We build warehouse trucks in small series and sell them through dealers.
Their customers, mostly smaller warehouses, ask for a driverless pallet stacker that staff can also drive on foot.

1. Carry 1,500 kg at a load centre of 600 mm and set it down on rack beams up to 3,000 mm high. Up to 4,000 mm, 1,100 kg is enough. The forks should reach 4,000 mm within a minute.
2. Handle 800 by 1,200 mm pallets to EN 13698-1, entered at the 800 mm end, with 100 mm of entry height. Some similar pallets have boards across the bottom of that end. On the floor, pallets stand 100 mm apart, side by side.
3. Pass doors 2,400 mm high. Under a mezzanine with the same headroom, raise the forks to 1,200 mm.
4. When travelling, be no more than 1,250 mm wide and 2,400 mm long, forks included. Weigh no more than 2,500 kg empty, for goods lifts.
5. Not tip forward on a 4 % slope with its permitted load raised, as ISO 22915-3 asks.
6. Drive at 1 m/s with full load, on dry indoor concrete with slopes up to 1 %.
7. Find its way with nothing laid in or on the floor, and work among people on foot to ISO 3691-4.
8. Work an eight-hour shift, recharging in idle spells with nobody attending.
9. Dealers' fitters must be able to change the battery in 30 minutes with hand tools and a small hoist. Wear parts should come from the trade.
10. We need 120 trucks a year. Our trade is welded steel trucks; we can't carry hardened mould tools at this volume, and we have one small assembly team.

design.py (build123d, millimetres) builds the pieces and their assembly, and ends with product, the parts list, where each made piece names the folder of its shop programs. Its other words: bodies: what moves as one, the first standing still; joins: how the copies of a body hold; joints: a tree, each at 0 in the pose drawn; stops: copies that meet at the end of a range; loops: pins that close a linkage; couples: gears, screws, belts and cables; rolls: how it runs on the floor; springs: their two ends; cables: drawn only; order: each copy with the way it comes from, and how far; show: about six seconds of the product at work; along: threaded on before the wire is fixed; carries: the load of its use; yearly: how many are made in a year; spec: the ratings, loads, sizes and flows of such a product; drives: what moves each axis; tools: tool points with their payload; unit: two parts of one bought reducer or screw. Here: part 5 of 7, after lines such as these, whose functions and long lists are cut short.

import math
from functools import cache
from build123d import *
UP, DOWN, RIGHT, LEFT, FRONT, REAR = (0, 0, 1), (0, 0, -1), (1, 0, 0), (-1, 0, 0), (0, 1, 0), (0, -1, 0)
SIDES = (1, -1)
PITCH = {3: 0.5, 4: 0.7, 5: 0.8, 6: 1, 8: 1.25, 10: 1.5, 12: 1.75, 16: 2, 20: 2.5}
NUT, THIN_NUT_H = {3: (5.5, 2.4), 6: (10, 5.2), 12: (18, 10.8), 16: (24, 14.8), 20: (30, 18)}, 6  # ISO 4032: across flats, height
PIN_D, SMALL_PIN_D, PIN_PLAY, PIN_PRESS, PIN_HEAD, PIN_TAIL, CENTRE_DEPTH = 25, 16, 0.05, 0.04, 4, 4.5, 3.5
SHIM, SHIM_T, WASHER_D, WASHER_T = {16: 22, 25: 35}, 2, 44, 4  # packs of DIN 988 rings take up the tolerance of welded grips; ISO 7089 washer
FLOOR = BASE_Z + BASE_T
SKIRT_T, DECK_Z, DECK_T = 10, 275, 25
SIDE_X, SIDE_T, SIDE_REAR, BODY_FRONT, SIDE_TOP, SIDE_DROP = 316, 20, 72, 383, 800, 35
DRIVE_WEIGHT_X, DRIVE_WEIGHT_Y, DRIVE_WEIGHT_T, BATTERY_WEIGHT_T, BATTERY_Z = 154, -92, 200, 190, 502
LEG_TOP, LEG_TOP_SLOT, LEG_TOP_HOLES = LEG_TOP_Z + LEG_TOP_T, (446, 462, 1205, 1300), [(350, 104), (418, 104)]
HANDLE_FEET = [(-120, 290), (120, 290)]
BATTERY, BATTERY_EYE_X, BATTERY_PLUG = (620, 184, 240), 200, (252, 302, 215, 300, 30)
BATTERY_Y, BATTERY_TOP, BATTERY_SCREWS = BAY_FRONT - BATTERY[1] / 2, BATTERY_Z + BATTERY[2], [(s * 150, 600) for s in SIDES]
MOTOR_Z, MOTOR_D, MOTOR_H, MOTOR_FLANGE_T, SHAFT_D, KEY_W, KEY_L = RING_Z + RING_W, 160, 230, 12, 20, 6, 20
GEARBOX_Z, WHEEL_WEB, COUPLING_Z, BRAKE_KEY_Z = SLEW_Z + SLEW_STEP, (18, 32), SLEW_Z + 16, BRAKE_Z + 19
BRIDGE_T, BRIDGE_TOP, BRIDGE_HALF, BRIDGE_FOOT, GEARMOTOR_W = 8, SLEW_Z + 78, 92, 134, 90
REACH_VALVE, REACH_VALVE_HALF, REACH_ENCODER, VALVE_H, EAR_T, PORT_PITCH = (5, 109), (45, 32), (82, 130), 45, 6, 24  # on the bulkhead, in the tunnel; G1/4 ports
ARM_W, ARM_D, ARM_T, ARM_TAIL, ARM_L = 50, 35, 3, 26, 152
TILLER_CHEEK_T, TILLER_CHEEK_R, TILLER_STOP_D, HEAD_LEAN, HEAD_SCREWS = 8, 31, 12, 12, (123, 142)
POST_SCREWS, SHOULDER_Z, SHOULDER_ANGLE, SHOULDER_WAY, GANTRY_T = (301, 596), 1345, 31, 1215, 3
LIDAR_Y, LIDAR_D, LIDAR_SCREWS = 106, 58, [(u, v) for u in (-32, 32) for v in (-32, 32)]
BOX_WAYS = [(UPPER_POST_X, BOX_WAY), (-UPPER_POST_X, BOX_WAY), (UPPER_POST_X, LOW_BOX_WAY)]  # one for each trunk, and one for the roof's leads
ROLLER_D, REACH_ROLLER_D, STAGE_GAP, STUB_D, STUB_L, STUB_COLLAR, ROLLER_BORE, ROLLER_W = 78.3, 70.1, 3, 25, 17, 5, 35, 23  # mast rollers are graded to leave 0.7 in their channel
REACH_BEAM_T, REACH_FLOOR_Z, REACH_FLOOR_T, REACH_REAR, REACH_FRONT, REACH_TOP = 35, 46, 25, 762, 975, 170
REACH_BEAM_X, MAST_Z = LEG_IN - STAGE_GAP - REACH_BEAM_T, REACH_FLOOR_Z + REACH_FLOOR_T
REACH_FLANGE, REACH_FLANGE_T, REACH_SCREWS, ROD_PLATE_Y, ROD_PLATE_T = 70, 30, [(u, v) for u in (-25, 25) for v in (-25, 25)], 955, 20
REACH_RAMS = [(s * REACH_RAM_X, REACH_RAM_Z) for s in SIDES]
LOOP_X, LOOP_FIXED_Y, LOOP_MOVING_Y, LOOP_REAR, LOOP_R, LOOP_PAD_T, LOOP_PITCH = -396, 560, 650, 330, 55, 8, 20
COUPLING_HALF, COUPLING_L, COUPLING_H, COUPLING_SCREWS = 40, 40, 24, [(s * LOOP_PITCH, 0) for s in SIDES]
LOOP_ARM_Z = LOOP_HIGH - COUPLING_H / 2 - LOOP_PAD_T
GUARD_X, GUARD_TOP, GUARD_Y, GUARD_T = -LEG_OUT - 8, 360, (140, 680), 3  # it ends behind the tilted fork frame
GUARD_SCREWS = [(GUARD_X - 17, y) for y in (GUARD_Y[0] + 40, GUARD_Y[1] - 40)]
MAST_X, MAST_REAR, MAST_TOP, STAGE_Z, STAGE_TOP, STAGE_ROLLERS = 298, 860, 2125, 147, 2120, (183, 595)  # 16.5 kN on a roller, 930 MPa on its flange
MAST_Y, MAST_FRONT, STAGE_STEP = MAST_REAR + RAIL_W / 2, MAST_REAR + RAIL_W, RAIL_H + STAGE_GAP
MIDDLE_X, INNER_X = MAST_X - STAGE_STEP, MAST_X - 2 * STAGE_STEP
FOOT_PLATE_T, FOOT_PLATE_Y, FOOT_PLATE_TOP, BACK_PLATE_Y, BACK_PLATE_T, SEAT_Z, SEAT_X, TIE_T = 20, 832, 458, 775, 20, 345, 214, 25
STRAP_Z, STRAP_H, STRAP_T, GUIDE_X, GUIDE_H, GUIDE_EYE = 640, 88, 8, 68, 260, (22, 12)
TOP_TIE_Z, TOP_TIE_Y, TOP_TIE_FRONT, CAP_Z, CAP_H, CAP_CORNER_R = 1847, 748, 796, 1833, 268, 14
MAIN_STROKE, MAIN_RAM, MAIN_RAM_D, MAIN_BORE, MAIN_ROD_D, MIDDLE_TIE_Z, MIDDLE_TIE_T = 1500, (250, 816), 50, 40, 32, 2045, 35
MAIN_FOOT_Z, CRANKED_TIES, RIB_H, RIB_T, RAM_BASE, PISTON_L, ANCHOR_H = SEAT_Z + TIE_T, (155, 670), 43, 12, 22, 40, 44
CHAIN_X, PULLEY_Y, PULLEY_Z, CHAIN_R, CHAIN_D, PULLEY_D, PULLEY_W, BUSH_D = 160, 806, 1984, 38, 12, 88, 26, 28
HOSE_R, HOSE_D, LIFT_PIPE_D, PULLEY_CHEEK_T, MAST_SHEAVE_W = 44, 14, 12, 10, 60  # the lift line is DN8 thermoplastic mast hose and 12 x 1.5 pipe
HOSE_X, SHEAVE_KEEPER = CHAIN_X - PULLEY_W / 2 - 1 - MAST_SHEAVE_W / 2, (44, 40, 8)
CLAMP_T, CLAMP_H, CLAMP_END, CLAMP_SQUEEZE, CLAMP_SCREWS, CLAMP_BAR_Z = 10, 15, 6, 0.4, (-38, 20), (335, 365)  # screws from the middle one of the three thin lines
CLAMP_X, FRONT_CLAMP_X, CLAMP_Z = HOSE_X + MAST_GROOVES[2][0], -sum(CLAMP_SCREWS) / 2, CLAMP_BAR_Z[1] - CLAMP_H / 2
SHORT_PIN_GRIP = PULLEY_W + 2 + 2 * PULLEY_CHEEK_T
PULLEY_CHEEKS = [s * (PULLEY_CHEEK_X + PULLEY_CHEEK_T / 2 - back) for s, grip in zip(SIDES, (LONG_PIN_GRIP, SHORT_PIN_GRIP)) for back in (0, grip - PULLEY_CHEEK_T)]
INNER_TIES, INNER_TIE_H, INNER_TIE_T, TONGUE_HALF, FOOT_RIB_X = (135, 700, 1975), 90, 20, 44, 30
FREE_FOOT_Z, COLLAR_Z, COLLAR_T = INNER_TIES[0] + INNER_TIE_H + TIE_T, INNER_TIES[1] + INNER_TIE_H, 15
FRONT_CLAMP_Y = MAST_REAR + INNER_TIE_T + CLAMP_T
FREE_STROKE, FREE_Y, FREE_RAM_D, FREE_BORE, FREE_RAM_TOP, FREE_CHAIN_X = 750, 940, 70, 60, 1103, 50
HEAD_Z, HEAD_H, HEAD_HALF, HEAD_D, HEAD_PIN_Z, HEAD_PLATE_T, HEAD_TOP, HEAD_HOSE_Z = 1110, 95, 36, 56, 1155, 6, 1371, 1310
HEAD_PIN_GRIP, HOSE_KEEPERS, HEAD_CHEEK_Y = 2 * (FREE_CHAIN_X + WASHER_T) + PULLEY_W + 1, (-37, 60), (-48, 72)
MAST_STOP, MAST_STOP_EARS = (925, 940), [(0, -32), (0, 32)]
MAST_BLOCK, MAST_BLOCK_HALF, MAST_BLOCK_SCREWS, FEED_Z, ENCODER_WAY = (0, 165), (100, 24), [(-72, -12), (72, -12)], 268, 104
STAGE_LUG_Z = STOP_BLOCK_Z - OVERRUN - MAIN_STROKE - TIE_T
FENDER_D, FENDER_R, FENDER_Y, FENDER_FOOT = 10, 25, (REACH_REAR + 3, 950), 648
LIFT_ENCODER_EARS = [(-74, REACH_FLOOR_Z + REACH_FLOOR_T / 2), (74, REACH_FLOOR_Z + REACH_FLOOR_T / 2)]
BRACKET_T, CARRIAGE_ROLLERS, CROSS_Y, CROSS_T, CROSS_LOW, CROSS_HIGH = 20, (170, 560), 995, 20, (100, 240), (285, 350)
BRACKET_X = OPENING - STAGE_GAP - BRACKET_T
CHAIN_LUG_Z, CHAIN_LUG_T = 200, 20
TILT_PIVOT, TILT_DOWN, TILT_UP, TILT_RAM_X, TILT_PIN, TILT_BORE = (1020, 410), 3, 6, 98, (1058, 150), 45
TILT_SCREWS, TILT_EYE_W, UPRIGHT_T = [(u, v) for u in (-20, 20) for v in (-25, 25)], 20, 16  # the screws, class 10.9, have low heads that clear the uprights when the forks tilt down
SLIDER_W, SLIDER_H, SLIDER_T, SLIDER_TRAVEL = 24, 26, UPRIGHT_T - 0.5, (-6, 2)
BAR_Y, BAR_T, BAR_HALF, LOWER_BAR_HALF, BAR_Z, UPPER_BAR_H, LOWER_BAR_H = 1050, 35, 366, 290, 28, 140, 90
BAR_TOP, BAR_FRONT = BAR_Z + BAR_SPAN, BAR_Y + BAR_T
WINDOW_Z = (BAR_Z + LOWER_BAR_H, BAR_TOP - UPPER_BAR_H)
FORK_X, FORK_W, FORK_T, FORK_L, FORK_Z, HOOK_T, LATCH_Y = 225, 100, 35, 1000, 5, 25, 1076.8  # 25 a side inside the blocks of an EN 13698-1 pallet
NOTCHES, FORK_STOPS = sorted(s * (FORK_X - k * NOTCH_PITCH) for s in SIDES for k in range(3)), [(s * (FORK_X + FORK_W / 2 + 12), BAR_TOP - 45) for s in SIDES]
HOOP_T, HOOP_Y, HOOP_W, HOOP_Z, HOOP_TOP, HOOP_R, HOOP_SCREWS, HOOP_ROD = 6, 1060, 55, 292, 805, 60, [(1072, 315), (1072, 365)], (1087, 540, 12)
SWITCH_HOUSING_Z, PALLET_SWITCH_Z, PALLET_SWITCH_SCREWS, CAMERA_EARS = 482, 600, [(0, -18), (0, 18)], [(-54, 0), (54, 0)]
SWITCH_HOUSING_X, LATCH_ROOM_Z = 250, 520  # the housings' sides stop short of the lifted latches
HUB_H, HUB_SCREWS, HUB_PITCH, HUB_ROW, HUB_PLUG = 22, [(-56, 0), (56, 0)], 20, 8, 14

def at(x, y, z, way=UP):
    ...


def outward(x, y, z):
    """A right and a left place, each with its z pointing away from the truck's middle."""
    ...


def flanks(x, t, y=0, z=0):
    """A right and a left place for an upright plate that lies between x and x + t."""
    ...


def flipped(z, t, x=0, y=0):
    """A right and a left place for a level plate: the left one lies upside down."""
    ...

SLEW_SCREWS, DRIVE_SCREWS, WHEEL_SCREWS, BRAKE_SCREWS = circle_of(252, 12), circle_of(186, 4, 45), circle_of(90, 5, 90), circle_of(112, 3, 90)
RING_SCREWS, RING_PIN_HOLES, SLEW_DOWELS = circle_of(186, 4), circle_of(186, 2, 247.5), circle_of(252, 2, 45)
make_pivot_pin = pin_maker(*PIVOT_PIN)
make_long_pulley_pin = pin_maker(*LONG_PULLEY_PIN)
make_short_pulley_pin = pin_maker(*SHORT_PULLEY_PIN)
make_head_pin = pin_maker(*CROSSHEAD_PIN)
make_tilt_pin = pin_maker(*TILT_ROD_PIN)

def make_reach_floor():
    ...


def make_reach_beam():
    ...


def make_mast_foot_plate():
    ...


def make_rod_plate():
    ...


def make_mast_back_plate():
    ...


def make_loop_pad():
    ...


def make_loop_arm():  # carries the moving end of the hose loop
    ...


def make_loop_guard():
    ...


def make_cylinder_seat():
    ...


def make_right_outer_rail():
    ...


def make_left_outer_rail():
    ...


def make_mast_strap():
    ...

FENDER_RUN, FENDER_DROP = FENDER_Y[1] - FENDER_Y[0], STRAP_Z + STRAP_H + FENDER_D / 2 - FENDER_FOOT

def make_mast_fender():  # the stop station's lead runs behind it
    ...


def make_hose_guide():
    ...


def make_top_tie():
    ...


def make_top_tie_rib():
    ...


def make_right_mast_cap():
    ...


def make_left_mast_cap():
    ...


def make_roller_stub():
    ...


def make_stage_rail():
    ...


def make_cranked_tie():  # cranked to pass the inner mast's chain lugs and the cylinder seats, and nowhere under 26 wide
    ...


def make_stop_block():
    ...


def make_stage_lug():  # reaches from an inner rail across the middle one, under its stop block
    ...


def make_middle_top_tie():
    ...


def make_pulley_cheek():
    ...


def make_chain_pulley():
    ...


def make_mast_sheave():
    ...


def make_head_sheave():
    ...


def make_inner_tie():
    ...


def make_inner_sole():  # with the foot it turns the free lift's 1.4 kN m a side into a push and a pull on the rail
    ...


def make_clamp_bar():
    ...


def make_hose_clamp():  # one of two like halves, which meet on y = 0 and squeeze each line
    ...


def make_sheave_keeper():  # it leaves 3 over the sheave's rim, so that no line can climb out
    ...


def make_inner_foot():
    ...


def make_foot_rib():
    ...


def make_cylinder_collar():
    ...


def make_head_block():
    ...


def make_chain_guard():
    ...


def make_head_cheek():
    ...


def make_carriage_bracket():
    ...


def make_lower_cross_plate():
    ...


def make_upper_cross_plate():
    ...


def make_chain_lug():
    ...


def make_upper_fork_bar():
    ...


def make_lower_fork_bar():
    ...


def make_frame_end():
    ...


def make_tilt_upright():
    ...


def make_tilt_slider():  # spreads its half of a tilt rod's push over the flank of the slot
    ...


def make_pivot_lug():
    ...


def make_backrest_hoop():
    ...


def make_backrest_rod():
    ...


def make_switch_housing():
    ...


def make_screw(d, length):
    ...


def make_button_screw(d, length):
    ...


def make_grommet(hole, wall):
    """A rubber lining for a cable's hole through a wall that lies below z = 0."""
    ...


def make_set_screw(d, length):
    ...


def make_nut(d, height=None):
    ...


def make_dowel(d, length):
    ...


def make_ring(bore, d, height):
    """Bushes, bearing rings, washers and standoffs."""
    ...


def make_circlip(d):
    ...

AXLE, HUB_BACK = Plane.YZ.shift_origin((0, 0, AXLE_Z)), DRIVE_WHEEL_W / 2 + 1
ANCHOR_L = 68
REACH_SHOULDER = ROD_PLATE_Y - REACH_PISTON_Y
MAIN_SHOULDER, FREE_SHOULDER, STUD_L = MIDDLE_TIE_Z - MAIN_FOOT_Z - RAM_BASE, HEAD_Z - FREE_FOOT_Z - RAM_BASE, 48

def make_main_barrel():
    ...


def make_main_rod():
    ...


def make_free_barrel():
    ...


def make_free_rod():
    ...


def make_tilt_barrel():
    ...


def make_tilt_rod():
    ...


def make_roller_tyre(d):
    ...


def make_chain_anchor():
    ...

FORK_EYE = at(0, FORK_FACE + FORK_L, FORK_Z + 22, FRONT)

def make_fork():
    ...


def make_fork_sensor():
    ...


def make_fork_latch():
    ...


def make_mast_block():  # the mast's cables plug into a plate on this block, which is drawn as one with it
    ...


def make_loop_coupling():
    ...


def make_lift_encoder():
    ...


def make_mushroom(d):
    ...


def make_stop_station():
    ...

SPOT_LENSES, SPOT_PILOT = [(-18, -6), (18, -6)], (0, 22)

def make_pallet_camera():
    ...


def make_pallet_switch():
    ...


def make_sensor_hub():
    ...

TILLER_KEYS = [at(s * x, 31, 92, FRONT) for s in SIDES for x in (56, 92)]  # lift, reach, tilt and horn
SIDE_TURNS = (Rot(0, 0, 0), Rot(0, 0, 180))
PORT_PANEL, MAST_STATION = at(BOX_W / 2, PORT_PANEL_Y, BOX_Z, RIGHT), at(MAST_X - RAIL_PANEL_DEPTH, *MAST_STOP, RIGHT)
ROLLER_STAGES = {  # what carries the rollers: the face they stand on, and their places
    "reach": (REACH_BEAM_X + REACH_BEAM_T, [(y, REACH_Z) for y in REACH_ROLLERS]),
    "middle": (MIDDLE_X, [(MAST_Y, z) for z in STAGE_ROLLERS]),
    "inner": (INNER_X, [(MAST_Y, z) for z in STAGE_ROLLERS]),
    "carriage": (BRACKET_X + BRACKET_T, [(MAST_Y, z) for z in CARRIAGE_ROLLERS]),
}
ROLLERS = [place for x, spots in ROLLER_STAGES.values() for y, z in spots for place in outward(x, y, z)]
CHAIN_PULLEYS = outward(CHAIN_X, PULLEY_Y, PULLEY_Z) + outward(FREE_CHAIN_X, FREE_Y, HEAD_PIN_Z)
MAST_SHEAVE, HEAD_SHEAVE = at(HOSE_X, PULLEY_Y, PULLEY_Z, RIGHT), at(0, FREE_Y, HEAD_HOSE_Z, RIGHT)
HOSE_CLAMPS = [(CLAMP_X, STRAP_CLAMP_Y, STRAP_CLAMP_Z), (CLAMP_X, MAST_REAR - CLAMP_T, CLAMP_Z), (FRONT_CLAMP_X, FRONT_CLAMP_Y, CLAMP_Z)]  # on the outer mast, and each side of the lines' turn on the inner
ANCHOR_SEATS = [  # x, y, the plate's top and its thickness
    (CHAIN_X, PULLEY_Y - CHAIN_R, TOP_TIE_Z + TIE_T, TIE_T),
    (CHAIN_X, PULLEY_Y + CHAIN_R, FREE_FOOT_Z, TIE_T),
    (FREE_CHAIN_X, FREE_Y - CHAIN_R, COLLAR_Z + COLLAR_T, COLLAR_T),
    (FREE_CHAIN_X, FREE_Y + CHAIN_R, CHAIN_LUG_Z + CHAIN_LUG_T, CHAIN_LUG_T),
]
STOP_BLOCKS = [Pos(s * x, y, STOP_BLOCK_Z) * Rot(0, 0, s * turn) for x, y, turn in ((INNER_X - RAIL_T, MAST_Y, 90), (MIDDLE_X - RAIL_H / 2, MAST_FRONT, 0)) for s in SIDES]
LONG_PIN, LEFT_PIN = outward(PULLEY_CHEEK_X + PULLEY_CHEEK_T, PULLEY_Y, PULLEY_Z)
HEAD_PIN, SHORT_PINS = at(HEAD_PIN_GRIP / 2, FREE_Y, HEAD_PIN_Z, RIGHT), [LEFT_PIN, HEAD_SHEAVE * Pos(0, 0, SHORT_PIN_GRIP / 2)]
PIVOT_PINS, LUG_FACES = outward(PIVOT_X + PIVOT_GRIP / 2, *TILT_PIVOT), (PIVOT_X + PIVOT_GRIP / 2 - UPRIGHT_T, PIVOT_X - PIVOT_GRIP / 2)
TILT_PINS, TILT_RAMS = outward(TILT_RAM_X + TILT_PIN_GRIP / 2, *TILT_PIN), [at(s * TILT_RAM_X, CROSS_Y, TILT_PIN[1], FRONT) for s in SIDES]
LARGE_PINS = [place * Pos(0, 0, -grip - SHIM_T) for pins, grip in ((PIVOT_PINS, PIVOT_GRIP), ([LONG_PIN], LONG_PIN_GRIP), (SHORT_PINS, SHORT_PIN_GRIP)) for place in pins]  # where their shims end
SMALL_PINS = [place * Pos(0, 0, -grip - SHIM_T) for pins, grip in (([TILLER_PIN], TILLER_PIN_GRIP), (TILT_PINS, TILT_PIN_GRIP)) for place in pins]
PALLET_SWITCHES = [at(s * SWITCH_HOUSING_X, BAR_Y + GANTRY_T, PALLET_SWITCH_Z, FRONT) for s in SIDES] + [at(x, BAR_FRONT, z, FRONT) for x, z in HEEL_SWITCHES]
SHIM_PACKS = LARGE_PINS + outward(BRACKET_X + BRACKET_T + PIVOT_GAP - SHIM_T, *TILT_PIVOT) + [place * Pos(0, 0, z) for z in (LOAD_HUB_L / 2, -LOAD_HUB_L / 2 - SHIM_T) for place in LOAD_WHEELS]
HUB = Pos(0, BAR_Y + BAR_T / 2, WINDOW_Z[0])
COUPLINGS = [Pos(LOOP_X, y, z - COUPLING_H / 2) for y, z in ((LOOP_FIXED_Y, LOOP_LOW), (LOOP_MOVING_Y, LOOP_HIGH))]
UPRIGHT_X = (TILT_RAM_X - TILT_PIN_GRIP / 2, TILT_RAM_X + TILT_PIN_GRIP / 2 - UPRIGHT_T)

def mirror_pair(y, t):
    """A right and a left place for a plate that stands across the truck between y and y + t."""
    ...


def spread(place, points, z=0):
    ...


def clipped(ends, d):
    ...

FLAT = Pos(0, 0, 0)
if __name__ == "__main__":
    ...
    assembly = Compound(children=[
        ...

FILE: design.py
        *[place * make_screw(10, 45) for x, z in REACH_RAMS for place in spread(at(x, BODY_FRONT, z, FRONT), REACH_SCREWS, REACH_FLANGE_T)],  # Reach screw
        Pos(0, 0, REACH_FLOOR_Z) * make_reach_floor(),  # Reach floor-1
        *[place * make_reach_beam() for place in flanks(REACH_BEAM_X, REACH_BEAM_T)],  # Reach beam
        *[place * make_mast_foot_plate() for place in flanks(MAST_X, FOOT_PLATE_T)],  # Mast foot plate
        *[place * make_rod_plate() for place in mirror_pair(ROD_PLATE_Y, ROD_PLATE_T)],  # Rod plate
        at(0, BACK_PLATE_Y + BACK_PLATE_T, 0, REAR) * make_mast_back_plate(),  # Mast back plate-1
        *[place * make_cylinder_seat() for place in flipped(SEAT_Z, TIE_T)],  # Cylinder seat
        Pos(LOOP_X, LOOP_FIXED_Y, LEG_TOP) * make_loop_pad(),  # Loop pad-1
        Pos(0, 0, LOOP_ARM_Z) * make_loop_arm(),  # Loop arm-1
        *[place * make_loop_coupling() for place in COUPLINGS],  # Loop coupling
        *[spot * make_screw(6, 30) for place in COUPLINGS for spot in spread(place, COUPLING_SCREWS, COUPLING_H)],  # Coupling screw
        FLAT * make_loop_guard(),  # Loop guard-1
        *[place * make_screw(6, 16) for place in spread(FLAT, GUARD_SCREWS, FLOOR + GUARD_T)],  # Guard screw
        Pos(MAST_X, MAST_Y, MAST_Z) * make_right_outer_rail(),  # Right outer rail-1
        Pos(-MAST_X, MAST_Y, MAST_Z) * Rot(0, 0, 180) * make_left_outer_rail(),  # Left outer rail-1
        Pos(0, 0, STRAP_Z) * make_mast_strap(),  # Mast strap-1
        Pos(MAST_X + FENDER_D / 2, FENDER_Y[0], FENDER_FOOT + FENDER_DROP) * make_mast_fender(),  # Mast fender-1
        at(GUIDE_X, REACH_REAR + 6, STRAP_Z + STRAP_H, REAR) * make_hose_guide(),  # Hose guide-1
        Pos(0, 0, TOP_TIE_Z) * make_top_tie(),  # Top tie-1
        at(0, TOP_TIE_FRONT, TOP_TIE_Z + TIE_T, REAR) * make_top_tie_rib(),  # Top tie rib-1
        Pos(0, 0, CAP_Z) * make_right_mast_cap(),  # Right mast cap-1
        Pos(0, 0, CAP_Z) * make_left_mast_cap(),  # Left mast cap-1
        *[place * make_roller_stub() for place in ROLLERS],  # Roller stub
        *[place * Pos(0, 0, STUB_COLLAR) * make_ring(ROLLER_BORE, 48, ROLLER_W) for place in ROLLERS[:4]],  # Reach roller inner ring
        *[place * make_roller_tyre(REACH_ROLLER_D) for place in ROLLERS[:4]],  # Reach roller
        *[place * Pos(0, 0, STUB_COLLAR) * make_ring(ROLLER_BORE, 48, ROLLER_W) for place in ROLLERS[4:]],  # Roller inner ring
        *[place * make_roller_tyre(ROLLER_D) for place in ROLLERS[4:]],  # Roller
        MAST_STATION * make_stop_station(),  # Mast stop box-1
        MAST_STATION * Pos(0, 0, 29) * make_mushroom(30),  # Mast stop head-1
        *[place * make_screw(5, 12) for place in spread(MAST_STATION, MAST_STOP_EARS, 3)],  # Mast stop screw
        at(MAST_BLOCK[0], BACK_PLATE_Y, MAST_BLOCK[1], REAR) * make_mast_block(),  # Lift valve-1
        *[place * make_screw(6, 55) for place in spread(at(MAST_BLOCK[0], BACK_PLATE_Y, MAST_BLOCK[1], REAR), MAST_BLOCK_SCREWS, VALVE_H)],  # Lift valve screw
        at(0, REACH_FRONT, LIFT_ENCODER_EARS[0][1], FRONT) * make_lift_encoder(),  # Lift encoder-1
        *[at(x, REACH_FRONT + EAR_T, z, FRONT) * make_screw(6, 16) for x, z in LIFT_ENCODER_EARS],  # Lift encoder screw
        *[Pos(s * MAIN_RAM[0], MAIN_RAM[1], MAIN_FOOT_Z) * make_main_barrel() for s in SIDES],  # Main barrel
        *[Pos(s * MAIN_RAM[0], MAIN_RAM[1], MAIN_FOOT_Z + RAM_BASE) * make_main_rod() for s in SIDES],  # Main rod
        *[Pos(s * MAIN_RAM[0], MAIN_RAM[1], MIDDLE_TIE_Z + MIDDLE_TIE_T) * make_nut(16) for s in SIDES],  # Main rod nut
        *[at(s * MAIN_RAM[0], MAIN_RAM[1], SEAT_Z, DOWN) * make_nut(20) for s in SIDES],  # Barrel nut
        # middle and inner mast
        *[Pos(s * x, MAST_Y, STAGE_Z) * turn * make_stage_rail() for x in (MIDDLE_X, INNER_X) for s, turn in zip(SIDES, SIDE_TURNS)],  # Stage rail
        *[Pos(0, 0, z) * make_cranked_tie() for z in CRANKED_TIES],  # Cranked tie
        *[place * make_stop_block() for place in STOP_BLOCKS],  # Stop block
        *[place * make_stage_lug() for place in flipped(STAGE_LUG_Z, TIE_T)],  # Stage lug
        Pos(0, 0, MIDDLE_TIE_Z) * make_middle_top_tie(),  # Middle top tie-1
        *[at(x - PULLEY_CHEEK_T / 2, PULLEY_Y, PULLEY_Z, RIGHT) * make_pulley_cheek() for x in PULLEY_CHEEKS],  # Pulley cheek
        Pos(HOSE_X - 2, PULLEY_Y, MIDDLE_TIE_Z - SHEAVE_KEEPER[2]) * make_sheave_keeper(),  # Sheave keeper-1
        LONG_PIN * make_long_pulley_pin(),  # Long pulley pin-1
        *[place * make_short_pulley_pin() for place in SHORT_PINS],  # Short pulley pin
        *[place * make_chain_pulley() for place in CHAIN_PULLEYS],  # Chain pulley
        *[place * Pos(0, 0, -12.5) * make_ring(PIN_D, BUSH_D, 25) for place in CHAIN_PULLEYS],  # Pulley bush
        MAST_SHEAVE * make_mast_sheave(),  # Mast sheave-1
        HEAD_SHEAVE * make_head_sheave(),  # Head sheave-1
        *[Pos(s * x, y, z) * make_chain_anchor() for x, y, z, _ in ANCHOR_SEATS for s in SIDES],  # Chain anchor
        *[Pos(s * x, y, z) * make_nut(12, THIN_NUT_H) for x, y, z, _ in ANCHOR_SEATS for s in SIDES],  # Anchor lock nut
        *[at(s * x, y, z - t, DOWN) * make_nut(12) for x, y, z, t in ANCHOR_SEATS for s in SIDES],  # Anchor nut
        *[at(0, MAST_REAR + INNER_TIE_T, z, REAR) * make_inner_tie() for z in INNER_TIES],  # Inner tie
        Pos(0, 0, FREE_FOOT_Z - TIE_T) * make_inner_foot(),  # Inner foot-1
        Pos(0, 0, STAGE_Z) * make_inner_sole(),  # Inner sole-1
        at(0, MAST_REAR + INNER_TIE_T, 0, REAR) * make_clamp_bar(),  # Clamp bar-1
        *[Pos(*place) * Rot(turn, 0, 0) * make_hose_clamp() for place in HOSE_CLAMPS for turn in (0, 180)],  # Hose clamp
        *[at(x + u, y + s * CLAMP_T, z, (0, s, 0)) * make_button_screw(6, 30) for s, (x, y, z) in zip(SIDES, HOSE_CLAMPS) for u in CLAMP_SCREWS],  # Clamp screw
        *[at(FRONT_CLAMP_X + u, MAST_REAR, CLAMP_Z, REAR) * make_screw(6, 50) for u in CLAMP_SCREWS],  # Clamp bolt
        *[at(FRONT_CLAMP_X + u, FRONT_CLAMP_Y + CLAMP_T, CLAMP_Z, FRONT) * make_nut(6) for u in CLAMP_SCREWS],  # Clamp nut
        *[place * make_foot_rib() for place in flanks(FOOT_RIB_X, RIB_T, MAST_REAR + INNER_TIE_T, INNER_TIES[0])],  # Foot rib
        Pos(0, 0, COLLAR_Z) * make_cylinder_collar(),  # Cylinder collar-1
        Pos(0, FREE_Y, FREE_FOOT_Z) * make_free_barrel(),  # Free lift barrel-1
        at(0, FREE_Y, FREE_FOOT_Z - TIE_T, DOWN) * Rot(0, 0, 90) * make_nut(20),  # Barrel nut-3
        Pos(0, FREE_Y, FREE_FOOT_Z + RAM_BASE) * make_free_rod(),  # Free lift rod-1
        Pos(0, FREE_Y, HEAD_Z) * make_head_block(),  # Head block-1
        *[at(0, FREE_Y - 28.48, z, REAR) * make_set_screw(8, 16) for z in (HEAD_Z + 11, HEAD_PIN_Z)],  # Head set screw
        Pos(0, FREE_Y, HEAD_Z + HEAD_H) * make_chain_guard(),  # Chain guard-1
        *[place * make_head_cheek() for place in flanks(SHORT_PIN_GRIP / 2 - HEAD_PLATE_T, HEAD_PLATE_T, FREE_Y, HEAD_HOSE_Z)],  # Head cheek
        *[at(-25, FREE_Y + y, HEAD_TOP - 9, RIGHT) * make_dowel(6, 50) for y in HOSE_KEEPERS],  # Hose keeper pin
        HEAD_PIN * make_head_pin(),  # Head pin-1
        *[HEAD_PIN * Pos(0, 0, -z) * make_ring(PIN_D, WASHER_D, WASHER_T) for z in (WASHER_T, HEAD_PIN_GRIP)],  # Pulley washer
        # fork carriage, tilt frame and forks
        *[place * make_carriage_bracket() for place in flanks(BRACKET_X, BRACKET_T)],  # Carriage bracket
        at(0, CROSS_Y + CROSS_T, 0, REAR) * make_lower_cross_plate(),  # Lower cross plate-1
        at(0, CROSS_Y + CROSS_T, CROSS_HIGH[0], REAR) * make_upper_cross_plate(),  # Upper cross plate-1
        *[place * make_chain_lug() for place in flipped(CHAIN_LUG_Z, CHAIN_LUG_T, FREE_CHAIN_X, FREE_Y + CHAIN_R)],  # Chain lug
        *[place * make_tilt_barrel() for place in TILT_RAMS],  # Tilt barrel
        *[place * make_tilt_rod() for place in TILT_RAMS],  # Tilt rod
        *[spot * make_button_screw(8, 35) for place in TILT_RAMS for spot in spread(place, TILT_SCREWS, CROSS_T)],  # Tilt screw
        *[place * make_tilt_pin() for place in TILT_PINS],  # Tilt pin
        *[place * make_pivot_pin() for place in PIVOT_PINS],  # Pivot pin
        *[place * make_circlip(PIN_D) for place in clipped([*LARGE_PINS, HEAD_PIN * Pos(0, 0, -HEAD_PIN_GRIP)], PIN_D)],  # Circlip
        *[place * make_ring(PIN_D, SHIM[PIN_D], SHIM_T) for place in SHIM_PACKS],  # Shim pack
        Pos(0, BAR_Y, BAR_TOP) * make_upper_fork_bar(),  # Upper fork bar-1
        Pos(0, BAR_Y, BAR_Z) * make_lower_fork_bar(),  # Lower fork bar-1
        *[place * make_frame_end() for place in mirror_pair(BAR_Y, BAR_T)],  # Frame end
        *[place * make_tilt_upright() for x in UPRIGHT_X for place in flanks(x, UPRIGHT_T)],  # Tilt upright
        *[place * make_tilt_slider() for x in UPRIGHT_X for place in flanks(x + (UPRIGHT_T - SLIDER_T) / 2, SLIDER_T, *TILT_PIN)],  # Tilt slider
        *[place * make_ring(PIN_D, BUSH_D, BRACKET_T) for place in flanks(BRACKET_X, BRACKET_T, *TILT_PIVOT)],  # Pivot bush
        *[place * make_pivot_lug() for x in LUG_FACES for place in flanks(x, UPRIGHT_T, *TILT_PIVOT)],  # Pivot lug
        *[Pos(s * FORK_X, 0) * make_fork() for s in SIDES],  # Fork
        *[Pos(s * FORK_X, 0) * FORK_EYE * make_fork_sensor() for s in SIDES],  # Fork tip sensor
        *[at(x, BAR_FRONT, z, FRONT) * make_screw(10, 16) for x, z in FORK_STOPS],  # Fork stop screw
        *[Pos(s * FORK_X, LATCH_Y, BAR_TOP + HOOK_T) * make_fork_latch() for s in SIDES],  # Fork latch
        FLAT * make_backrest_hoop(),  # Backrest hoop-1
        at(0, *HOOP_ROD[:2], RIGHT) * make_backrest_rod(),  # Backrest rod-1
        *[Pos(s * SWITCH_HOUSING_X, BAR_Y, SWITCH_HOUSING_Z) * make_switch_housing() for s in SIDES],  # Switch housing
        *[place * make_button_screw(10, 20) for y, z in HOOP_SCREWS for place in outward(BAR_HALF + HOOP_T, y, z)],  # Backrest screw, thread lock
        *[at(s * SWITCH_HOUSING_X, BAR_Y, SWITCH_HOUSING_Z + 30, REAR) * make_grommet(8, GANTRY_T) for s in SIDES],  # Switch grommet
        *[place * make_pallet_switch() for place in PALLET_SWITCHES],  # Pallet switch
        *[spot * make_screw(3, 25) for place in PALLET_SWITCHES for spot in spread(place, PALLET_SWITCH_SCREWS, 17)],  # Pallet switch screw
        HUB * make_sensor_hub(),  # Sensor hub-1
        *[place * make_screw(5, 10) for place in spread(HUB, HUB_SCREWS, GANTRY_T)],  # Sensor hub screw
        at(0, BAR_Y + BAR_T / 2, WINDOW_Z[1], DOWN) * make_pallet_camera(),  # Pallet camera-1
        *[at(x, BAR_Y + BAR_T / 2, WINDOW_Z[1] - GANTRY_T, DOWN) * make_screw(5, 10) for x, _ in CAMERA_EARS],  # Camera screw, thread lock
    ])


# ---------------------------------------------------------------- product

S355, S235, SHEET, PIN_STEEL = "structural steel S355", "mild steel S235", "steel DC01", "alloy steel 42CrMo4"
GREY, BLUE, BLACK, RED, COWL_GREY = "#38393b paint", "#4f9fd0 paint", "#1c1c1e plastic", "#d8261c plastic", "#343436 plastic"
pieces, counts = {}, {}


def made(material, finish, names):
    for name, count in names.items():
        pieces[name], counts[name] = {"folder": name.lower().replace(" ", "_"), "material": material, "finish": finish}, count


def standard(size, names, **more):
    for name, count in names.items():
        pieces[name], counts[name] = {"bought": size, **more}, count


def unit(sold_as, count, *parts):
    """A bought unit; each part is its name, material, finish, grams and threads."""
    for name, material, finish, grams, *threads in parts:
        standard(sold_as, {name: count}, material=material, finish=finish, grams=grams, **({"threads": threads} if threads else {}))


def thread(male, d, start, end, pitch=None):
    return {"male": male, "d": d, "pitch": pitch or PITCH[d], "from": list(start), "to": list(end)}


def stud(d, z0, z1, pitch=None):
    return thread(True, d, (0, 0, z0), (0, 0, z1), pitch)


def taps(d, points, z0, z1):
    return [thread(False, d, (u, v, z0), (u, v, z1)) for u, v in points]


made(S355, GREY, {
    "Base plate": 1, "Right side plate": 1, "Left side plate": 1, "Bulkhead": 1, "Front wall": 1, "Drive deck": 1, "Tiller shelf": 1, "Right leg channel": 1, "Left leg channel": 1, "Leg side": 2, "Leg top": 2, "Wheel box plate": 2,
    "Stop block": 4, "Stage lug": 2, "Outer wheel cheek": 2, "Tiller boss": 1, "Tiller cheek": 2, "Reach floor": 1, "Reach beam": 2, "Mast foot plate": 2, "Rod plate": 2,
    "Mast back plate": 1, "Cylinder seat": 2, "Right outer rail": 1, "Left outer rail": 1, "Top tie": 1, "Top tie rib": 1, "Roller stub": 16,
    "Stage rail": 4, "Cranked tie": 2, "Middle top tie": 1, "Pulley cheek": 4, "Inner tie": 3, "Inner foot": 1, "Inner sole": 1, "Clamp bar": 1, "Foot rib": 2, "Cylinder collar": 1, "Head block": 1, "Carriage bracket": 2,
    "Lower cross plate": 1, "Upper cross plate": 1, "Chain lug": 2, "Upper fork bar": 1, "Lower fork bar": 1, "Frame end": 2, "Tilt upright": 4, "Pivot lug": 4, "Tiller arm": 1,
})
made(S235, GREY, {
    "Keel plate": 1, "Skirt": 1, "Drive weight": 2, "Tail weight": 2, "Battery weight": 1, "Flank strip": 2, "Switch shelf": 1, "Cowl lug": 2, "Right tip wall": 1, "Left tip wall": 1, "Tip top": 2, "Tip floor": 2, "Tip back": 2,
    "Bumper": 1, "Bumper block": 2, "Bumper ramp": 2, "Battery lid": 1, "Lower post": 2, "Upper post": 2, "Gusset": 4, "Shoulder cap": 2, "Cross panel": 1, "Cross channel": 1, "Stop plate": 2,
    "Roof floor": 1, "Roof skin": 1, "Roof front": 1, "Roof cover": 1, "Roof tab": 4, "Box back": 1, "Box wall": 1, "Lid tab": 2, "Hose guide": 1, "Chain guard": 1, "Head cheek": 2,
    "Backrest hoop": 1, "Backrest rod": 1, "Switch housing": 2, "Steering bridge": 1, "Mast strap": 1, "Right mast cap": 1, "Left mast cap": 1, "Loop pad": 1, "Loop arm": 1,
    "Loop guard": 1, "Mast fender": 1, "Centring lever": 1, "Sheave keeper": 1, "Strut clevis": 1,
})
made(S235, BLUE, {"Shell": 1, "Shell lug": 2})
made(SHEET, "#606164 paint", {"Console": 1})
made("ABS", COWL_GREY, {"Cowl": 1, "Nose": 1, "Nose block": 2, "Box lid": 1})
made(PIN_STEEL, "blackened steel", {"Load axle": 2, "Long pulley pin": 1, "Short pulley pin": 2, "Head pin": 1, "Pivot pin": 2, "Tilt pin": 2, "Tiller pin": 1, "Steering ring": 1, "Steering pinion": 1, "Chain pulley": 4})
made("wear steel 450 HB", "steel", {"Reach track": 2})
made("spring steel", "blackened steel", {"Centring spring": 1})
made("phosphor bronze", "bronze", {"Tilt slider": 4})
made("acetal (POM)", BLACK, {"Mast sheave": 1, "Head sheave": 1})
made("aluminium 6061-T6", "aluminium", {"Tiller housing": 1, "Power panel": 1, "Hose clamp": 6})
made("FR4", "green", {"Valve board": 1})

for size, names in {  # screws are fitted with medium thread lock, except those that bear on ABS or polycarbonate
    "ISO4762 M3x6": {"Board screw": 4, "Box unit screw": 10, "Radio screw": 2}, "ISO4762 M3x10": {"Tip scanner screw": 4}, "ISO4762 M3x25": {"Pallet switch screw": 8}, "ISO4762 M4x12": {"Tiller encoder screw": 2},
    "ISO4762 M5x10": {"Power unit screw": 10, "Sensor hub screw": 2, "Camera screw, thread lock": 2}, "ISO4762 M5x12": {"Mast stop screw": 2, "Junction screw": 2}, "ISO4762 M5x16": {"Contactor screw": 2}, "ISO4762 M6x12": {"Handle screw": 2},
    "ISO4762 M6x16": {"Scanner screw": 2, "Shell screw": 2, "Pinion screw, thread lock": 1, "Reach encoder screw": 2, "Lift encoder screw": 2, "Box screw": 4, "Guard screw": 2, "Horn screw": 1},
    "ISO4762 M6x25": {"Housing screw": 4, "Charge screw": 2}, "ISO4762 M6x30": {"Coupling screw": 4}, "ISO4762 M6x40": {"Track screw": 4}, "ISO4762 M6x50": {"Clamp bolt": 2}, "ISO4762 M6x55": {"Valve screw": 2, "Lift valve screw": 2}, "ISO4762 M6x70": {"Brake screw": 3},
    "ISO4762 M8x12": {"Tip screw": 4}, "ISO4762 M8x20": {"Gearmotor screw": 4}, "ISO4762 M8x25": {"Panel screw": 4, "Bridge screw": 4, "Pack screw": 4},
    "ISO4762 M10x16": {"Fork stop screw": 2}, "ISO4762 M10x70": {"Ring screw": 4},
    "ISO4762 M10x45": {"Slewing screw": 12, "Reach screw": 8}, "ISO4762 M10x90": {"Drive screw": 4}, "ISO4762 M12x20": {"Post screw": 4, "Steering stop screw": 2}, "ISO4762 M12x30": {"Wheel screw": 5},
    "ISO7380 M3x6": {"Stop plate screw": 8}, "ISO7380 M3x8": {"Port screw": 2}, "ISO7380 M4x8": {"Roof screw": 4, "Box lid screw": 4}, "ISO7380 M4x10": {"Lidar screw": 4}, "ISO7380 M5x12": {"Edge screw": 8},
    "ISO7380 M6x12": {"Cowl screw": 2, "Lid screw": 4}, "ISO7380 M6x16": {"Spot screw": 2, "Tiller head screw": 2}, "ISO7380 M6x30": {"Clamp screw": 4}, "ISO7380 M8x35": {"Tilt screw": 8}, "ISO7380 M10x20": {"Backrest screw, thread lock": 4}, "ISO7380 M10x30": {"Battery screw": 2},
    "ISO4026 M6x10": {"Lever set screw": 1}, "ISO4026 M8x16": {"Head set screw": 2}, "TAPPING 5.5x19": {"Nose screw": 2}, "ISO2338 8x20": {"Deck dowel": 4}, "ISO7089 M24": {"Pulley washer": 2},
    "ISO4032 M3": {"Port nut": 2}, "ISO4032 M6": {"Spot nut": 2, "Clamp nut": 2}, "ISO4032 M12": {"Anchor nut": 8}, "ISO4035 M12": {"Anchor lock nut": 8}, "ISO4032 M16": {"Reach rod nut": 2, "Main rod nut": 2}, "ISO4032 M20": {"Barrel nut": 3},
    "STANDOFF M3x10": {"Standoff": 4}, "BEARING 6005": {"Tiller bearing inner ring": 2, "Tiller bearing outer ring": 2},
}.items():
    standard(size, names, finish="blackened steel")
standard("shaft circlip DIN 471 25 x 1.2, groove 23.9 x 1.3", {"Circlip": 6, "Boss circlip": 1}, material="spring steel", finish="blackened steel", grams=1.8)
standard("shaft circlip DIN 471 16 x 1, groove 15.2 x 1.1", {"Small circlip": 3}, material="spring steel", finish="blackened steel", grams=0.7)
standard("shim rings DIN 988 25 x 35, a pack of 2 mm, made up from 0.5 to 4 at fitting", {"Shim pack": len(SHIM_PACKS)}, material="steel", finish="bright steel", grams=7.4)
standard("shim rings DIN 988 16 x 22, a pack of 2 mm, made up from 0.5 to 4 at fitting", {"Small shim pack": len(SMALL_PINS)}, material="steel", finish="bright steel", grams=2.8)

STEEL, IRON, ALLOY, NYLON = "steel", "cast iron", "aluminium", "pa6"
BUTTON_THREAD, RING_THREAD = stud(22, -0.5, -13, 1.5), thread(False, 22, (0, 0, 0), (0, 0, 6), 1.5)
unit("shaft key 6 x 6 x 20, DIN 6885 A", 3, ("Key", "steel C45", "bright steel", 5.3))
for name, size, count, grams in (("Hose keeper pin", "6 x 50", 2, 11), ("Swivel pin", "12 x 40", 1, 35), ("Tiller stop pin", "12 x 65", 1, 57), ("Strut foot pin", "6 x 16", 1, 3.5), ("Strut top pin", "6 x 50", 1, 11)):  # drawn without the three grooves that grip
    unit(f"grooved pin ISO 8740 {size}", count, (name, STEEL, "blackened steel", grams))
for name, length in (("Lever pin", 25), ("Shelf pin", 40)):
    unit(f"grooved pin with neck DIN 1469 6 x {length}", 1, (name, STEEL, "blackened steel", length / 5))
standard("blind rivet nut M6, reduced head, sheet 0.5-3, steel", {"Rivet nut": 4}, material=STEEL, finish="zinc steel", grams=3.4, set=True, threads=taps(6, [(0, 0)], -4.7, -11.2))

unit("dished blanking plug for a 46 mm hole", 2, ("Nose plug", "LDPE", BLACK, 6))
unit("flanged steel sleeve for M6, 9 x 3", 2, ("Cowl sleeve", STEEL, "blackened steel", 2.4))
for name, size, count in (("Tip grommet", "20 x 13", 2), ("Box grommet", "20 x 6.5", len(BOX_WAYS)), ("Switch grommet", "8 x 3", 2), ("Radio grommet", "14 x 3", 1), ("Roof grommet", "20 x 3", 1), ("Spot grommet", "10 x 3", 1),
                          ("Skirt grommet", "20 x 10", 1), ("Harness grommet", "32 x 23", 1), ("Post grommet", "32 x 3", 3)):
    unit(f"rubber cable grommet {size}", count, (name, "rubber EPDM", "black rubber", 1))
unit("end washer 6.6 x 26 x 2", 1, ("Pinion washer", STEEL, "zinc steel", 8))
unit("wrapped composite bush 25 x 28 x 25", 4, ("Pulley bush", "steel strip with sintered bronze and PTFE lining", "tin-plated steel", 23))
unit("wrapped composite bush 25 x 28 x 20", 2, ("Pivot bush", "steel strip with sintered bronze and PTFE lining", "tin-plated steel", 19))
unit("sealed four-point slewing bearing 160 x 280 x 35, with a dowel hole and slot", 1, ("Slewing outer ring", STEEL, "blackened steel", 5200), ("Slewing inner ring", STEEL, "blackened steel", 4500))
unit("helical bevel wheel gearbox 28:1, 450 N m, 1600 kg wheel load", 1, ("Gearbox case", IRON, "black paint", 21000, *taps(10, DRIVE_SCREWS + RING_SCREWS, GEARBOX_Z, DECK_Z)), ("Gearbox input", STEEL, STEEL, 470),
     ("Gearbox layshaft", STEEL, STEEL, 1900), ("Gearbox output", STEEL, STEEL, 3100, *taps(12, WHEEL_SCREWS, WHEEL_WEB[1], HUB_BACK)))
unit("polyurethane drive wheel 230 x 100, 1600 kg", 1, ("Drive wheel hub", IRON, "black paint", 7100), ("Drive wheel tyre", "polyurethane", "#2a2a2a plastic", 1930))
unit("Vulkollan load wheel 170 x 110 with sealed double-row ball bearings, 1780 kg rolling, 2750 kg standing", 2, ("Load wheel bearing", STEEL, STEEL, 670), ("Load wheel hub", IRON, "black paint", 6200), ("Load wheel tyre", "polyurethane", "#2a2a2a plastic", 1310))
unit("AC traction motor 24 V 1.5 kW, 5.5 N m, 14 N m peak, 2600 rpm, with sensor bearing", 1, ("Traction stator", STEEL, "black paint", 15000, *taps(6, BRAKE_SCREWS, MOTOR_H, MOTOR_H - 16)), ("Traction rotor", STEEL, STEEL, 6500))
unit("spring-applied brake 16 N m, 24 V, bore 20, 128 x 57.4, flange", 1, ("Brake body", S235, "zinc steel", 3200), ("Brake rotor", STEEL, "blackened steel", 255))
unit("slotted spring pin ISO 8752 8 x 40, heavy duty", 1, ("Ring dowel", "spring steel", "blackened steel", 9))
unit("servo gear motor 24 V 400 W, planetary 40:1, 45 N m, with absolute encoder", 1, ("Steering gearmotor case", ALLOY, "black paint", 4600), ("Steering gearmotor output", STEEL, STEEL, 240, *taps(6, [(0, 0)], 0.5, 18)))
unit("inductive proximity sensor M8, 24 V", 1, ("Tooth sensor", "brass", "nickel", 20, stud(8, 0, MOTOR_Z + 1.5 - BRIDGE_TOP, 1)))
unit("hydraulic power pack 24 V 3 kW, 7 l/min, 180 bar, 8.5 l tank, with relief, 4/3 valve, reach and tilt diverters, and a proportional lowering valve with CAN driver", 1, ("Power pack", STEEL, "black paint", 28000))
unit("double pilot check valve block G1/4 with port relief valves, 50 bar on the piston side and 80 on the rod side", 1, ("Reach valve", STEEL, "zinc steel", 1800))
unit("lowering flow limiter block G1/4 with two-channel pressure sensor, 180 bar", 1, ("Lift valve", STEEL, "blackened steel", 3000))
unit("bulkhead coupling block for one G1/4 and two G1/8 oil lines and a cable plug, 180 bar", 2, ("Loop coupling", STEEL, "blackened steel", 500))
unit("hydraulic cylinder 40/25 x 600, double acting, flange mounted, with transfer pipes, 180 bar", 2, ("Reach barrel", STEEL, GREY, 5900), ("Reach rod", "steel, hard chromed", "chrome", 2900, stud(16, REACH_SHOULDER + 5, REACH_SHOULDER + ROD_PLATE_T + 20)))
unit("hydraulic cylinder 40/32 x 1500, single acting, stud ends, with hose burst valve, 180 bar", 2, ("Main barrel", STEEL, GREY, 9900, stud(20, -15, -STUD_L)), ("Main rod", "steel, hard chromed", "chrome", 10700, stud(16, MAIN_SHOULDER + 25, MAIN_SHOULDER + MIDDLE_TIE_T + 20)))
unit("hydraulic cylinder 60/40 x 750, single acting, with hose burst valve, 180 bar", 1, ("Free lift barrel", STEEL, GREY, 8100, stud(20, -15, -STUD_L)), ("Free lift rod", "steel, hard chromed", "chrome", 8700))
unit("hydraulic block cylinder 45/30 x 44, double acting, with spigot, long bronze rod guide, stroke sensor and load-holding valves, 180 bar", 2, ("Tilt barrel", STEEL, GREY, 2600, *taps(8, TILT_SCREWS, 0, -20)), ("Tilt rod", "steel, hard chromed", "chrome", 960))
unit("combined mast roller bearing 35 x 77.7, oversize 78.3, 48 kN, with adjustable side roller", 12, ("Roller inner ring", "bearing steel 100Cr6", STEEL, 150), ("Roller", "bearing steel 100Cr6", STEEL, 560))
unit("combined mast roller bearing 35 x 70.1, 45 kN, with adjustable side roller", 4, ("Reach roller inner ring", "bearing steel 100Cr6", STEEL, 150), ("Reach roller", "bearing steel 100Cr6", STEEL, 390))
unit("leaf chain anchor M12 for BL444", 8, ("Chain anchor", STEEL, "blackened steel", 110, stud(12, 10, -ANCHOR_L)))
unit("forged and proof-loaded sensor fork 100 x 35 x 1000, ISO 2330, 750 kg at 600, machined hooks for ISO 2328 class 2, photoelectric tip sensor 24 V", 2,
     ("Fork", PIN_STEEL, GREY, 38000, thread(False, 20, (0, LATCH_Y, BAR_TOP + HOOK_T), (0, LATCH_Y, BAR_TOP), 1.5)), ("Fork tip sensor", "brass", BLACK, 20))
unit("fork latch plunger M20 x 1.5, pin for a 16 notch", 2, ("Fork latch", STEEL, "blackened steel", 130, stud(20, 0, -18, 1.5)))
unit("draw-wire encoder 1 m, 24 V, CAN", 1, ("Reach encoder", ALLOY, "black paint", 450))
unit("draw-wire encoder 5 m, 24 V, CAN", 1, ("Lift encoder", ALLOY, "black paint", 900))
unit("LiFePO4 traction battery 24 V 280 Ah in a closed steel case, with BMS, 300 A fuse, lifting eyes and a 320 A plug", 1,
     ("Battery", "LiFePO4 cells", "black paint", 60000, *[thread(False, 10, (x, BATTERY[1] / 2, z - BATTERY_Z), (x, BATTERY[1] / 2 - 18, z - BATTERY_Z)) for x, z in BATTERY_SCREWS]), ("Battery plug", NYLON, BLACK, 250))
unit("electric horn 24 V 1.5 A, 105 dB", 1, ("Horn", STEEL, "black paint", 220))
unit("floor charging collector 24 V 50 A with blocking diode", 1, ("Charge plate", NYLON, BLACK, 190), ("Charge contact", "copper", "copper", 200))
counts["Charge contact"] = len(SIDES)
unit("AC traction controller 24 V 200 A, CAN, with encoder input", 1, ("Traction controller", ALLOY, BLACK, 1500))
unit("pump motor controller 24 V 250 A, CAN, with horn output", 1, ("Pump controller", ALLOY, BLACK, 1300))
unit("steering servo controller 24 V 50 A, CAN", 1, ("Steering controller", ALLOY, BLACK, 500))
unit("junction box with 18 keyed M12 sockets, two of them 17-pin", 1, ("Junction box", NYLON, BLACK, 520))
for name in ("Main contactor", "Safety contactor"):
    unit(f"{name.lower()} 24 V 250 A with a mirror contact, IEC 60947-4-1", 1, (name, NYLON, BLACK, 520))
unit("power relay 24 V 40 A with stud terminals and a 2 A fused socket for its key switch", 1, ("Key relay", NYLON, BLACK, 70))
unit("panel indicator lamp 12 mm, LED, 24 V DC, red", 1, ("Battery lamp", "brass", "nickel", 11.8, stud(12, 0, -22, 1)), ("Battery lamp lens", "PC", "red plastic", 0.21),
     ("Battery lamp leads", "copper in pvc", BLACK, 0.56), ("Battery lamp nut", "brass", "nickel", 1.7, thread(False, 12, (0, 0, -2), (0, 0, -4.5), 1)))
unit("fuse holder with 250 A main, 63 A charging, 50 A steering and 15 A control fuse", 1, ("Main fuse", NYLON, BLACK, 280))
unit("fanless navigation computer 24 V 35 W", 1, ("Navigation computer", ALLOY, ALLOY, 1600))
unit("safety controller 24 V 8 W, two channels, with an 8.2 kOhm edge input, two monitored contactor outputs and a 2 A brake output", 1, ("Safety controller", NYLON, "yellow plastic", 500))
unit("network switch 24 V 4 W, 8 ports", 1, ("Network switch", ALLOY, BLACK, 350))
unit("isolated DC converter 18-36 V to 24 V, 240 W", 1, ("DC converter", ALLOY, ALLOY, 450))
unit("battery disconnect switch 250 A, 48 mm head", 1, ("Disconnect collar", NYLON, RED, 14, BUTTON_THREAD), ("Disconnect head", NYLON, RED, 25), ("Disconnect nut", NYLON, BLACK, 4, RING_THREAD), ("Disconnect contacts", NYLON, BLACK, 380))
unit("ignition key switch for a 22 mm hole, 24 V 10 A", 2, ("Key switch collar", NYLON, BLACK, 12, BUTTON_THREAD), ("Key switch lock", "zinc", "chrome", 24), ("Key switch nut", NYLON, BLACK, 3, RING_THREAD), ("Key switch contacts", NYLON, "grey plastic", 20))
unit("emergency stop mushroom button for a 22 mm hole, 24 V 6 A, 2 NC", 2, ("Stop button collar", NYLON, BLACK, 14, BUTTON_THREAD), ("Stop button head", NYLON, RED, 9), ("Stop button nut", NYLON, BLACK, 4, RING_THREAD), ("Stop button contacts", NYLON, "grey plastic", 28))
unit("emergency stop station, 30 mm head, 2 NC", 1, ("Mast stop box", NYLON, COWL_GREY, 90), ("Mast stop head", NYLON, RED, 9))
unit("navigation lidar 24 V 8 W, 360 degrees", 1, ("Lidar base", ALLOY, BLACK, 300, *taps(4, LIDAR_SCREWS, 0, -10)), ("Lidar head", "PC", "#1878e0 plastic", 90))
unit("safety laser scanner 24 V 4 W, 270 degrees", 1, ("Rear scanner", ALLOY, BLACK, 300), ("Rear scanner ring", "PC", "#1878e0 plastic", 6))
unit("safety laser scanner 24 V 3 W, PL d", 2, ("Tip scanner", ALLOY, BLACK, 140), ("Tip scanner cap", "PC", "#8a1c18 plastic", 15))
unit("safety contact edge 8.2 kOhm on a bent rail", 1, ("Contact edge rail", ALLOY, ALLOY, 850), ("Contact edge rubber", "rubber EPDM", "black rubber", 1100))
unit("blue LED warning spot 24 V 10 W with bracket", 1, ("Spot lamp", ALLOY, GREY, 450), ("Spot lens", "PC", "#4aa8e8 plastic", 4), ("Small spot lens", "PC", "#4aa8e8 plastic", 1))
counts["Spot lens"] = len(SPOT_LENSES)
unit("self-adhesive LED light bar 24 V 2 W", 2, ("Light bar", "PC", "white plastic", 12))
unit("service port panel, two RJ45 and one USB socket", 1, ("Port panel", NYLON, BLACK, 45))
unit("wireless client 24 V 6 W with five aerials", 1, ("Radio", ALLOY, GREY, 550))
unit("3D pallet camera 24 V 5 W", 1, ("Pallet camera", ALLOY, BLACK, 150))
unit("photoelectric pallet sensor 24 V", len(PALLET_SWITCHES), ("Pallet switch", NYLON, BLACK, 30))
unit("sensor hub 24 V, CAN, ten M8 sockets", 1, ("Sensor hub", NYLON, BLACK, 130))
unit("low strap handle 240, M6 brass bushes", 1, ("Lid handle", NYLON, BLACK, 70, *taps(6, [(s * (HANDLE_FEET[1][0] - HANDLE_FEET[0][0]) / 2, 0) for s in SIDES], 0, 11)))
unit("tiller head 24 V, CAN, with throttles, belly button, lift, reach, tilt and horn rockers and inclination sensor", 1, ("Tiller head", "PA6-GF30", COWL_GREY, 1400, *[thread(False, 6, (0, ARM_D / 2 - ARM_T, z), (0, 0, z)) for z in HEAD_SCREWS]),
     ("Belly button", NYLON, RED, 40), ("Right throttle", NYLON, "#e8901c plastic", 20), ("Left throttle", NYLON, "#e8901c plastic", 20), ("Tiller rocker", NYLON, BLACK, 4))
counts["Tiller rocker"] = len(TILLER_KEYS)
unit("hollow-shaft magnetic angle encoder 24 V, bore 25", 1, ("Tiller encoder", NYLON, BLACK, 60), ("Tiller encoder ring", STEEL, STEEL, 55))
unit("gas spring with eyes 6/15, stroke 35, length 122, 350 N", 1, ("Gas spring tube", S235, "black paint", 42), ("Gas spring rod", "steel C35", "chrome", 20))
unit("spacer sleeve 6.2 x 10 x 18", 2, ("Strut spacer", NYLON, BLACK, 1))


def every(*names):
    """All copies of the pieces named; a name with a number is one copy."""
    return [copy for name in names for copy in ([f"{name}-{k + 1}" for k in range(counts[name])] if name in counts else [name])]


def some(name, first, last):
    return [f"{name}-{k}" for k in range(first, last + 1)]


def stage(carrier, name):
    """The four copies of a roller's piece on one carrier."""
    first = 4 * list(ROLLER_STAGES).index(carrier) + 1 + counts[name] - len(ROLLERS)
    return some(name, first, first + 3) if first > 0 else every(f"Reach {name.lower()}")


def anchors(seat):
    return [copy for name in ("Chain anchor", "Anchor lock nut", "Anchor nut") for copy in some(name, 2 * seat + 1, 2 * seat + 2)]


def onto(kind, base, *names):
    return [[copy, every(base)[0], kind] for copy in every(*names)]


def paired(kind, bases, *names):
    """Joins right copies to right ones and left to left."""
    bases = every(*bases) if isinstance(bases, (tuple, list)) else every(bases)
    return [[copy, bases[k % len(bases)], kind] for k, copy in enumerate(every(*names))]


OUTER_RAILS, MIDDLE_RAILS, INNER_RAILS, TIP_WALLS = ("Right outer rail", "Left outer rail"), some("Stage rail", 1, 2), some("Stage rail", 3, 4), ("Right tip wall", "Left tip wall")
SIDE_PLATES, LEG_CHANNELS = ("Right side plate", "Left side plate"), ("Right leg channel", "Left leg channel")
ROLLER_CARRIERS = {"reach": "outer mast", "middle": "middle mast", "inner": "inner mast", "carriage": "fork carriage"}
bodies = {
    "chassis": [],
    "drive unit": every("Slewing inner ring", "Gearbox case", "Steering ring", "Traction stator", "Drive screw", "Ring screw", "Ring dowel", "Brake body", "Brake screw"),
    "drive wheel": every("Gearbox output", "Drive wheel hub", "Drive wheel tyre", "Wheel screw"),
    "layshaft": every("Gearbox layshaft"),
    "traction rotor": every("Gearbox input", "Traction rotor", "Brake rotor", "Key-1", "Key-2"),
    "steering pinion": every("Steering gearmotor output", "Steering pinion", "Key-3", "Pinion washer", "Pinion screw, thread lock"),
    **{f"load wheel {k}": [f"Load wheel hub-{k}", f"Load wheel tyre-{k}"] for k in (1, 2)},
    "tiller boss": every("Tiller boss", "Tiller cheek", "Tiller bearing inner ring", "Boss circlip", "Swivel pin", "Tiller encoder ring", "Tiller stop pin", "Tiller pin", "Small circlip-1", "Small shim pack-1",
                         "Strut clevis", "Strut foot pin", "Centring lever", "Lever set screw", "Lever pin"),
    "tiller arm": every("Tiller arm", "Tiller head", "Belly button", "Right throttle", "Left throttle", "Tiller rocker", "Tiller head screw", "Strut top pin", "Strut spacer"),
    "gas spring rod": every("Gas spring rod"),
    "gas spring tube": every("Gas spring tube"),
    "outer mast": every("Reach floor", "Reach beam", "Mast foot plate", "Rod plate", "Mast back plate", "Cylinder seat", *OUTER_RAILS, "Mast strap", "Mast fender", "Hose guide", "Top tie", "Top tie rib", "Right mast cap",
                        "Left mast cap", "Reach rod", "Reach rod nut", "Mast stop box", "Mast stop head", "Mast stop screw", "Lift valve", "Lift valve screw", "Lift encoder", "Lift encoder screw", "Main barrel",
                        "Barrel nut-1", "Barrel nut-2", "Loop arm", "Loop coupling-2", *some("Coupling screw", 3, 4), *some("Hose clamp", 1, 2), *some("Clamp screw", 1, 2), *anchors(0)),
    "middle mast": every(*MIDDLE_RAILS, "Cranked tie", "Middle top tie", "Pulley cheek", "Sheave keeper", "Long pulley pin", "Short pulley pin-1", *some("Circlip", 3, 4), *some("Shim pack", 3, 4), *some("Stop block", 3, 4), "Main rod", "Main rod nut"),
    "inner mast": every(*INNER_RAILS, "Inner tie", "Inner foot", "Foot rib", "Cylinder collar", *some("Stop block", 1, 2), "Stage lug", "Free lift barrel", "Barrel nut-3", *anchors(1), *anchors(2),
                        "Inner sole", "Clamp bar", *some("Hose clamp", 3, 6), *some("Clamp screw", 3, 4), "Clamp bolt", "Clamp nut"),
    "free lift head": every("Free lift rod", "Head block", "Head set screw", "Chain guard", "Head cheek", "Hose keeper pin", "Head pin", "Short pulley pin-2", "Circlip-5", "Circlip-6", "Shim pack-5", "Pulley washer"),
    "fork carriage": every("Carriage bracket", "Lower cross plate", "Upper cross plate", "Chain lug", "Tilt barrel", "Tilt screw", "Pivot bush", *anchors(3)),
    "tilt sliders": every("Tilt slider"),
    "tilt rods": every("Tilt rod", "Tilt pin", *some("Small circlip", 2, 3), *some("Small shim pack", 2, 3)),
    "fork frame": every("Upper fork bar", "Lower fork bar", "Frame end", "Tilt upright", "Pivot lug", "Pivot pin", "Circlip-1", "Circlip-2", "Fork", "Fork latch", "Backrest hoop", "Backrest rod", "Switch housing", "Switch grommet", "Backrest screw, thread lock", "Pallet switch",
                        "Pallet switch screw", "Pallet camera", "Camera screw, thread lock", "Fork tip sensor", "Fork stop screw", "Sensor hub", "Sensor hub screw", *some("Shim pack", 1, 2), *some("Shim pack", 6, 7)),
    **{f"roller {k}": [copy] for k, copy in enumerate(every("Reach roller", "Roller"), 1)},
    **{f"chain pulley {k + 1}": [f"Chain pulley-{k + 1}", f"Pulley bush-{k + 1}"] for k in range(len(CHAIN_PULLEYS))},
    "mast sheave": every("Mast sheave"),
    "head sheave": every("Head sheave"),
}
for carrier, body in ROLLER_CARRIERS.items():
    bodies[body] += stage(carrier, "Roller stub") + stage(carrier, "Roller inner ring")

joins = [  # welds are MAG fillets, but the inner ties' bevelled ends are butt welded through
    *onto("weld", "Base plate", "Keel plate", *SIDE_PLATES, "Bulkhead", "Front wall", "Skirt", "Drive weight", "Tail weight", "Battery weight", *LEG_CHANNELS, "Leg side", "Bumper block", "Bumper ramp"),
    *onto("weld", "Bulkhead", *SIDE_PLATES, "Drive deck", "Cowl lug", "Tiller shelf", "Switch shelf"),
    *onto("weld", "Front wall", *SIDE_PLATES),
    *onto("weld", "Skirt", "Drive deck"),
    *onto("weld", "Drive deck", "Flank strip"),
    *paired("weld", SIDE_PLATES, "Flank strip", "Leg top"),
    *paired("weld", "Leg top", *LEG_CHANNELS, "Leg side", "Wheel box plate", "Outer wheel cheek"),
    *paired("weld", LEG_CHANNELS, "Wheel box plate"),
    *paired("weld", "Wheel box plate", "Leg side", "Outer wheel cheek"),
    *paired("weld", "Tip back", "Tip top", "Tip floor"),
    *paired("weld", TIP_WALLS, "Tip top", "Tip floor"),
    *onto("weld", "Bumper", "Bumper block", "Bumper ramp"),
    *paired("weld", "Bumper ramp", "Leg side", "Leg top"),
    *onto("weld", "Shell", "Shell lug"),
    *onto("weld", "Tiller boss", "Tiller cheek", "Strut clevis"),
    *paired("weld", "Lower post", "Gusset", "Shoulder cap"),
    *paired("weld", "Upper post", "Gusset"),
    *onto("weld", "Cross panel", "Gusset-1", "Gusset-2", "Cross channel"),
    *onto("weld", "Roof floor", "Upper post", "Roof skin", "Roof front", "Roof tab-1", "Roof tab-3"),
    *onto("weld", "Roof skin", "Roof front", "Roof tab-2", "Roof tab-4"),
    *onto("weld", "Box wall", "Box back", "Lid tab"),
    *onto("weld", "Reach floor", "Reach beam", "Rod plate", "Mast back plate", *OUTER_RAILS),
    *paired("weld", "Mast foot plate", "Reach beam", "Cylinder seat", *OUTER_RAILS),
    *paired("weld", "Reach beam", *OUTER_RAILS, *stage("reach", "Roller stub")),
    *paired("weld", OUTER_RAILS, "Rod plate"),
    *onto("weld", "Mast back plate", "Mast foot plate", "Cylinder seat"),
    *onto("weld", "Loop arm", "Mast back plate", "Mast foot plate-2"),
    *onto("weld", "Leg top-2", "Loop pad"),
    *onto("weld", "Mast strap", *OUTER_RAILS, "Hose guide", "Mast fender"),
    *onto("weld", "Right outer rail", "Mast fender"),
    *onto("weld", "Top tie", *OUTER_RAILS, "Top tie rib", "Right mast cap", "Left mast cap"),
    *paired("weld", OUTER_RAILS, "Right mast cap", "Left mast cap"),
    *[join for rail in MIDDLE_RAILS for join in onto("weld", rail, "Cranked tie")],
    *onto("weld", "Middle top tie", *MIDDLE_RAILS, "Pulley cheek", "Sheave keeper"),
    *paired("weld", MIDDLE_RAILS, *stage("middle", "Roller stub"), *some("Stop block", 3, 4)),
    *paired("weld", INNER_RAILS, *stage("inner", "Roller stub"), *some("Stop block", 1, 2), "Stage lug"),
    *[join for rail in INNER_RAILS for join in onto("weld", rail, "Inner tie", "Inner foot", "Inner sole", "Clamp bar")],
    *onto("weld", "Inner foot", "Inner tie-1", "Foot rib"),
    *onto("weld", "Inner tie-1", "Foot rib", "Inner sole"),
    *onto("weld", "Inner tie-2", "Cylinder collar"),
    *onto("weld", "Chain guard", "Head block", "Head cheek"),
    *onto("weld", "Lower cross plate", "Carriage bracket", "Chain lug"),
    *onto("weld", "Upper cross plate", "Carriage bracket"),
    *paired("weld", "Carriage bracket", *stage("carriage", "Roller stub")),
    *onto("weld", "Upper fork bar", "Frame end", "Tilt upright", "Pivot lug"),
    *onto("weld", "Lower fork bar", "Frame end", "Tilt upright"),
    *onto("weld", "Backrest hoop", "Backrest rod", "Switch housing"),
    *paired("press", "Roller stub", "Reach roller inner ring", "Roller inner ring"),
    *paired("press", "Chain pulley", "Pulley bush"),
    *paired("press", ("Outer wheel cheek", "Pivot lug-1", "Pivot lug-2", "Pulley cheek-1", "Pulley cheek-3", "Head cheek-1", "Tiller cheek-1"), "Load axle", "Pivot pin", "Long pulley pin", "Short pulley pin", "Tiller pin"),
    *paired("press", "Carriage bracket", "Pivot bush"),
    *onto("press", "Tiller housing", "Tiller bearing outer ring"),
    *onto("press", "Tiller boss", "Tiller bearing inner ring", "Swivel pin"),
    *onto("glue", "Tiller boss", "Tiller encoder ring"),  # retaining compound
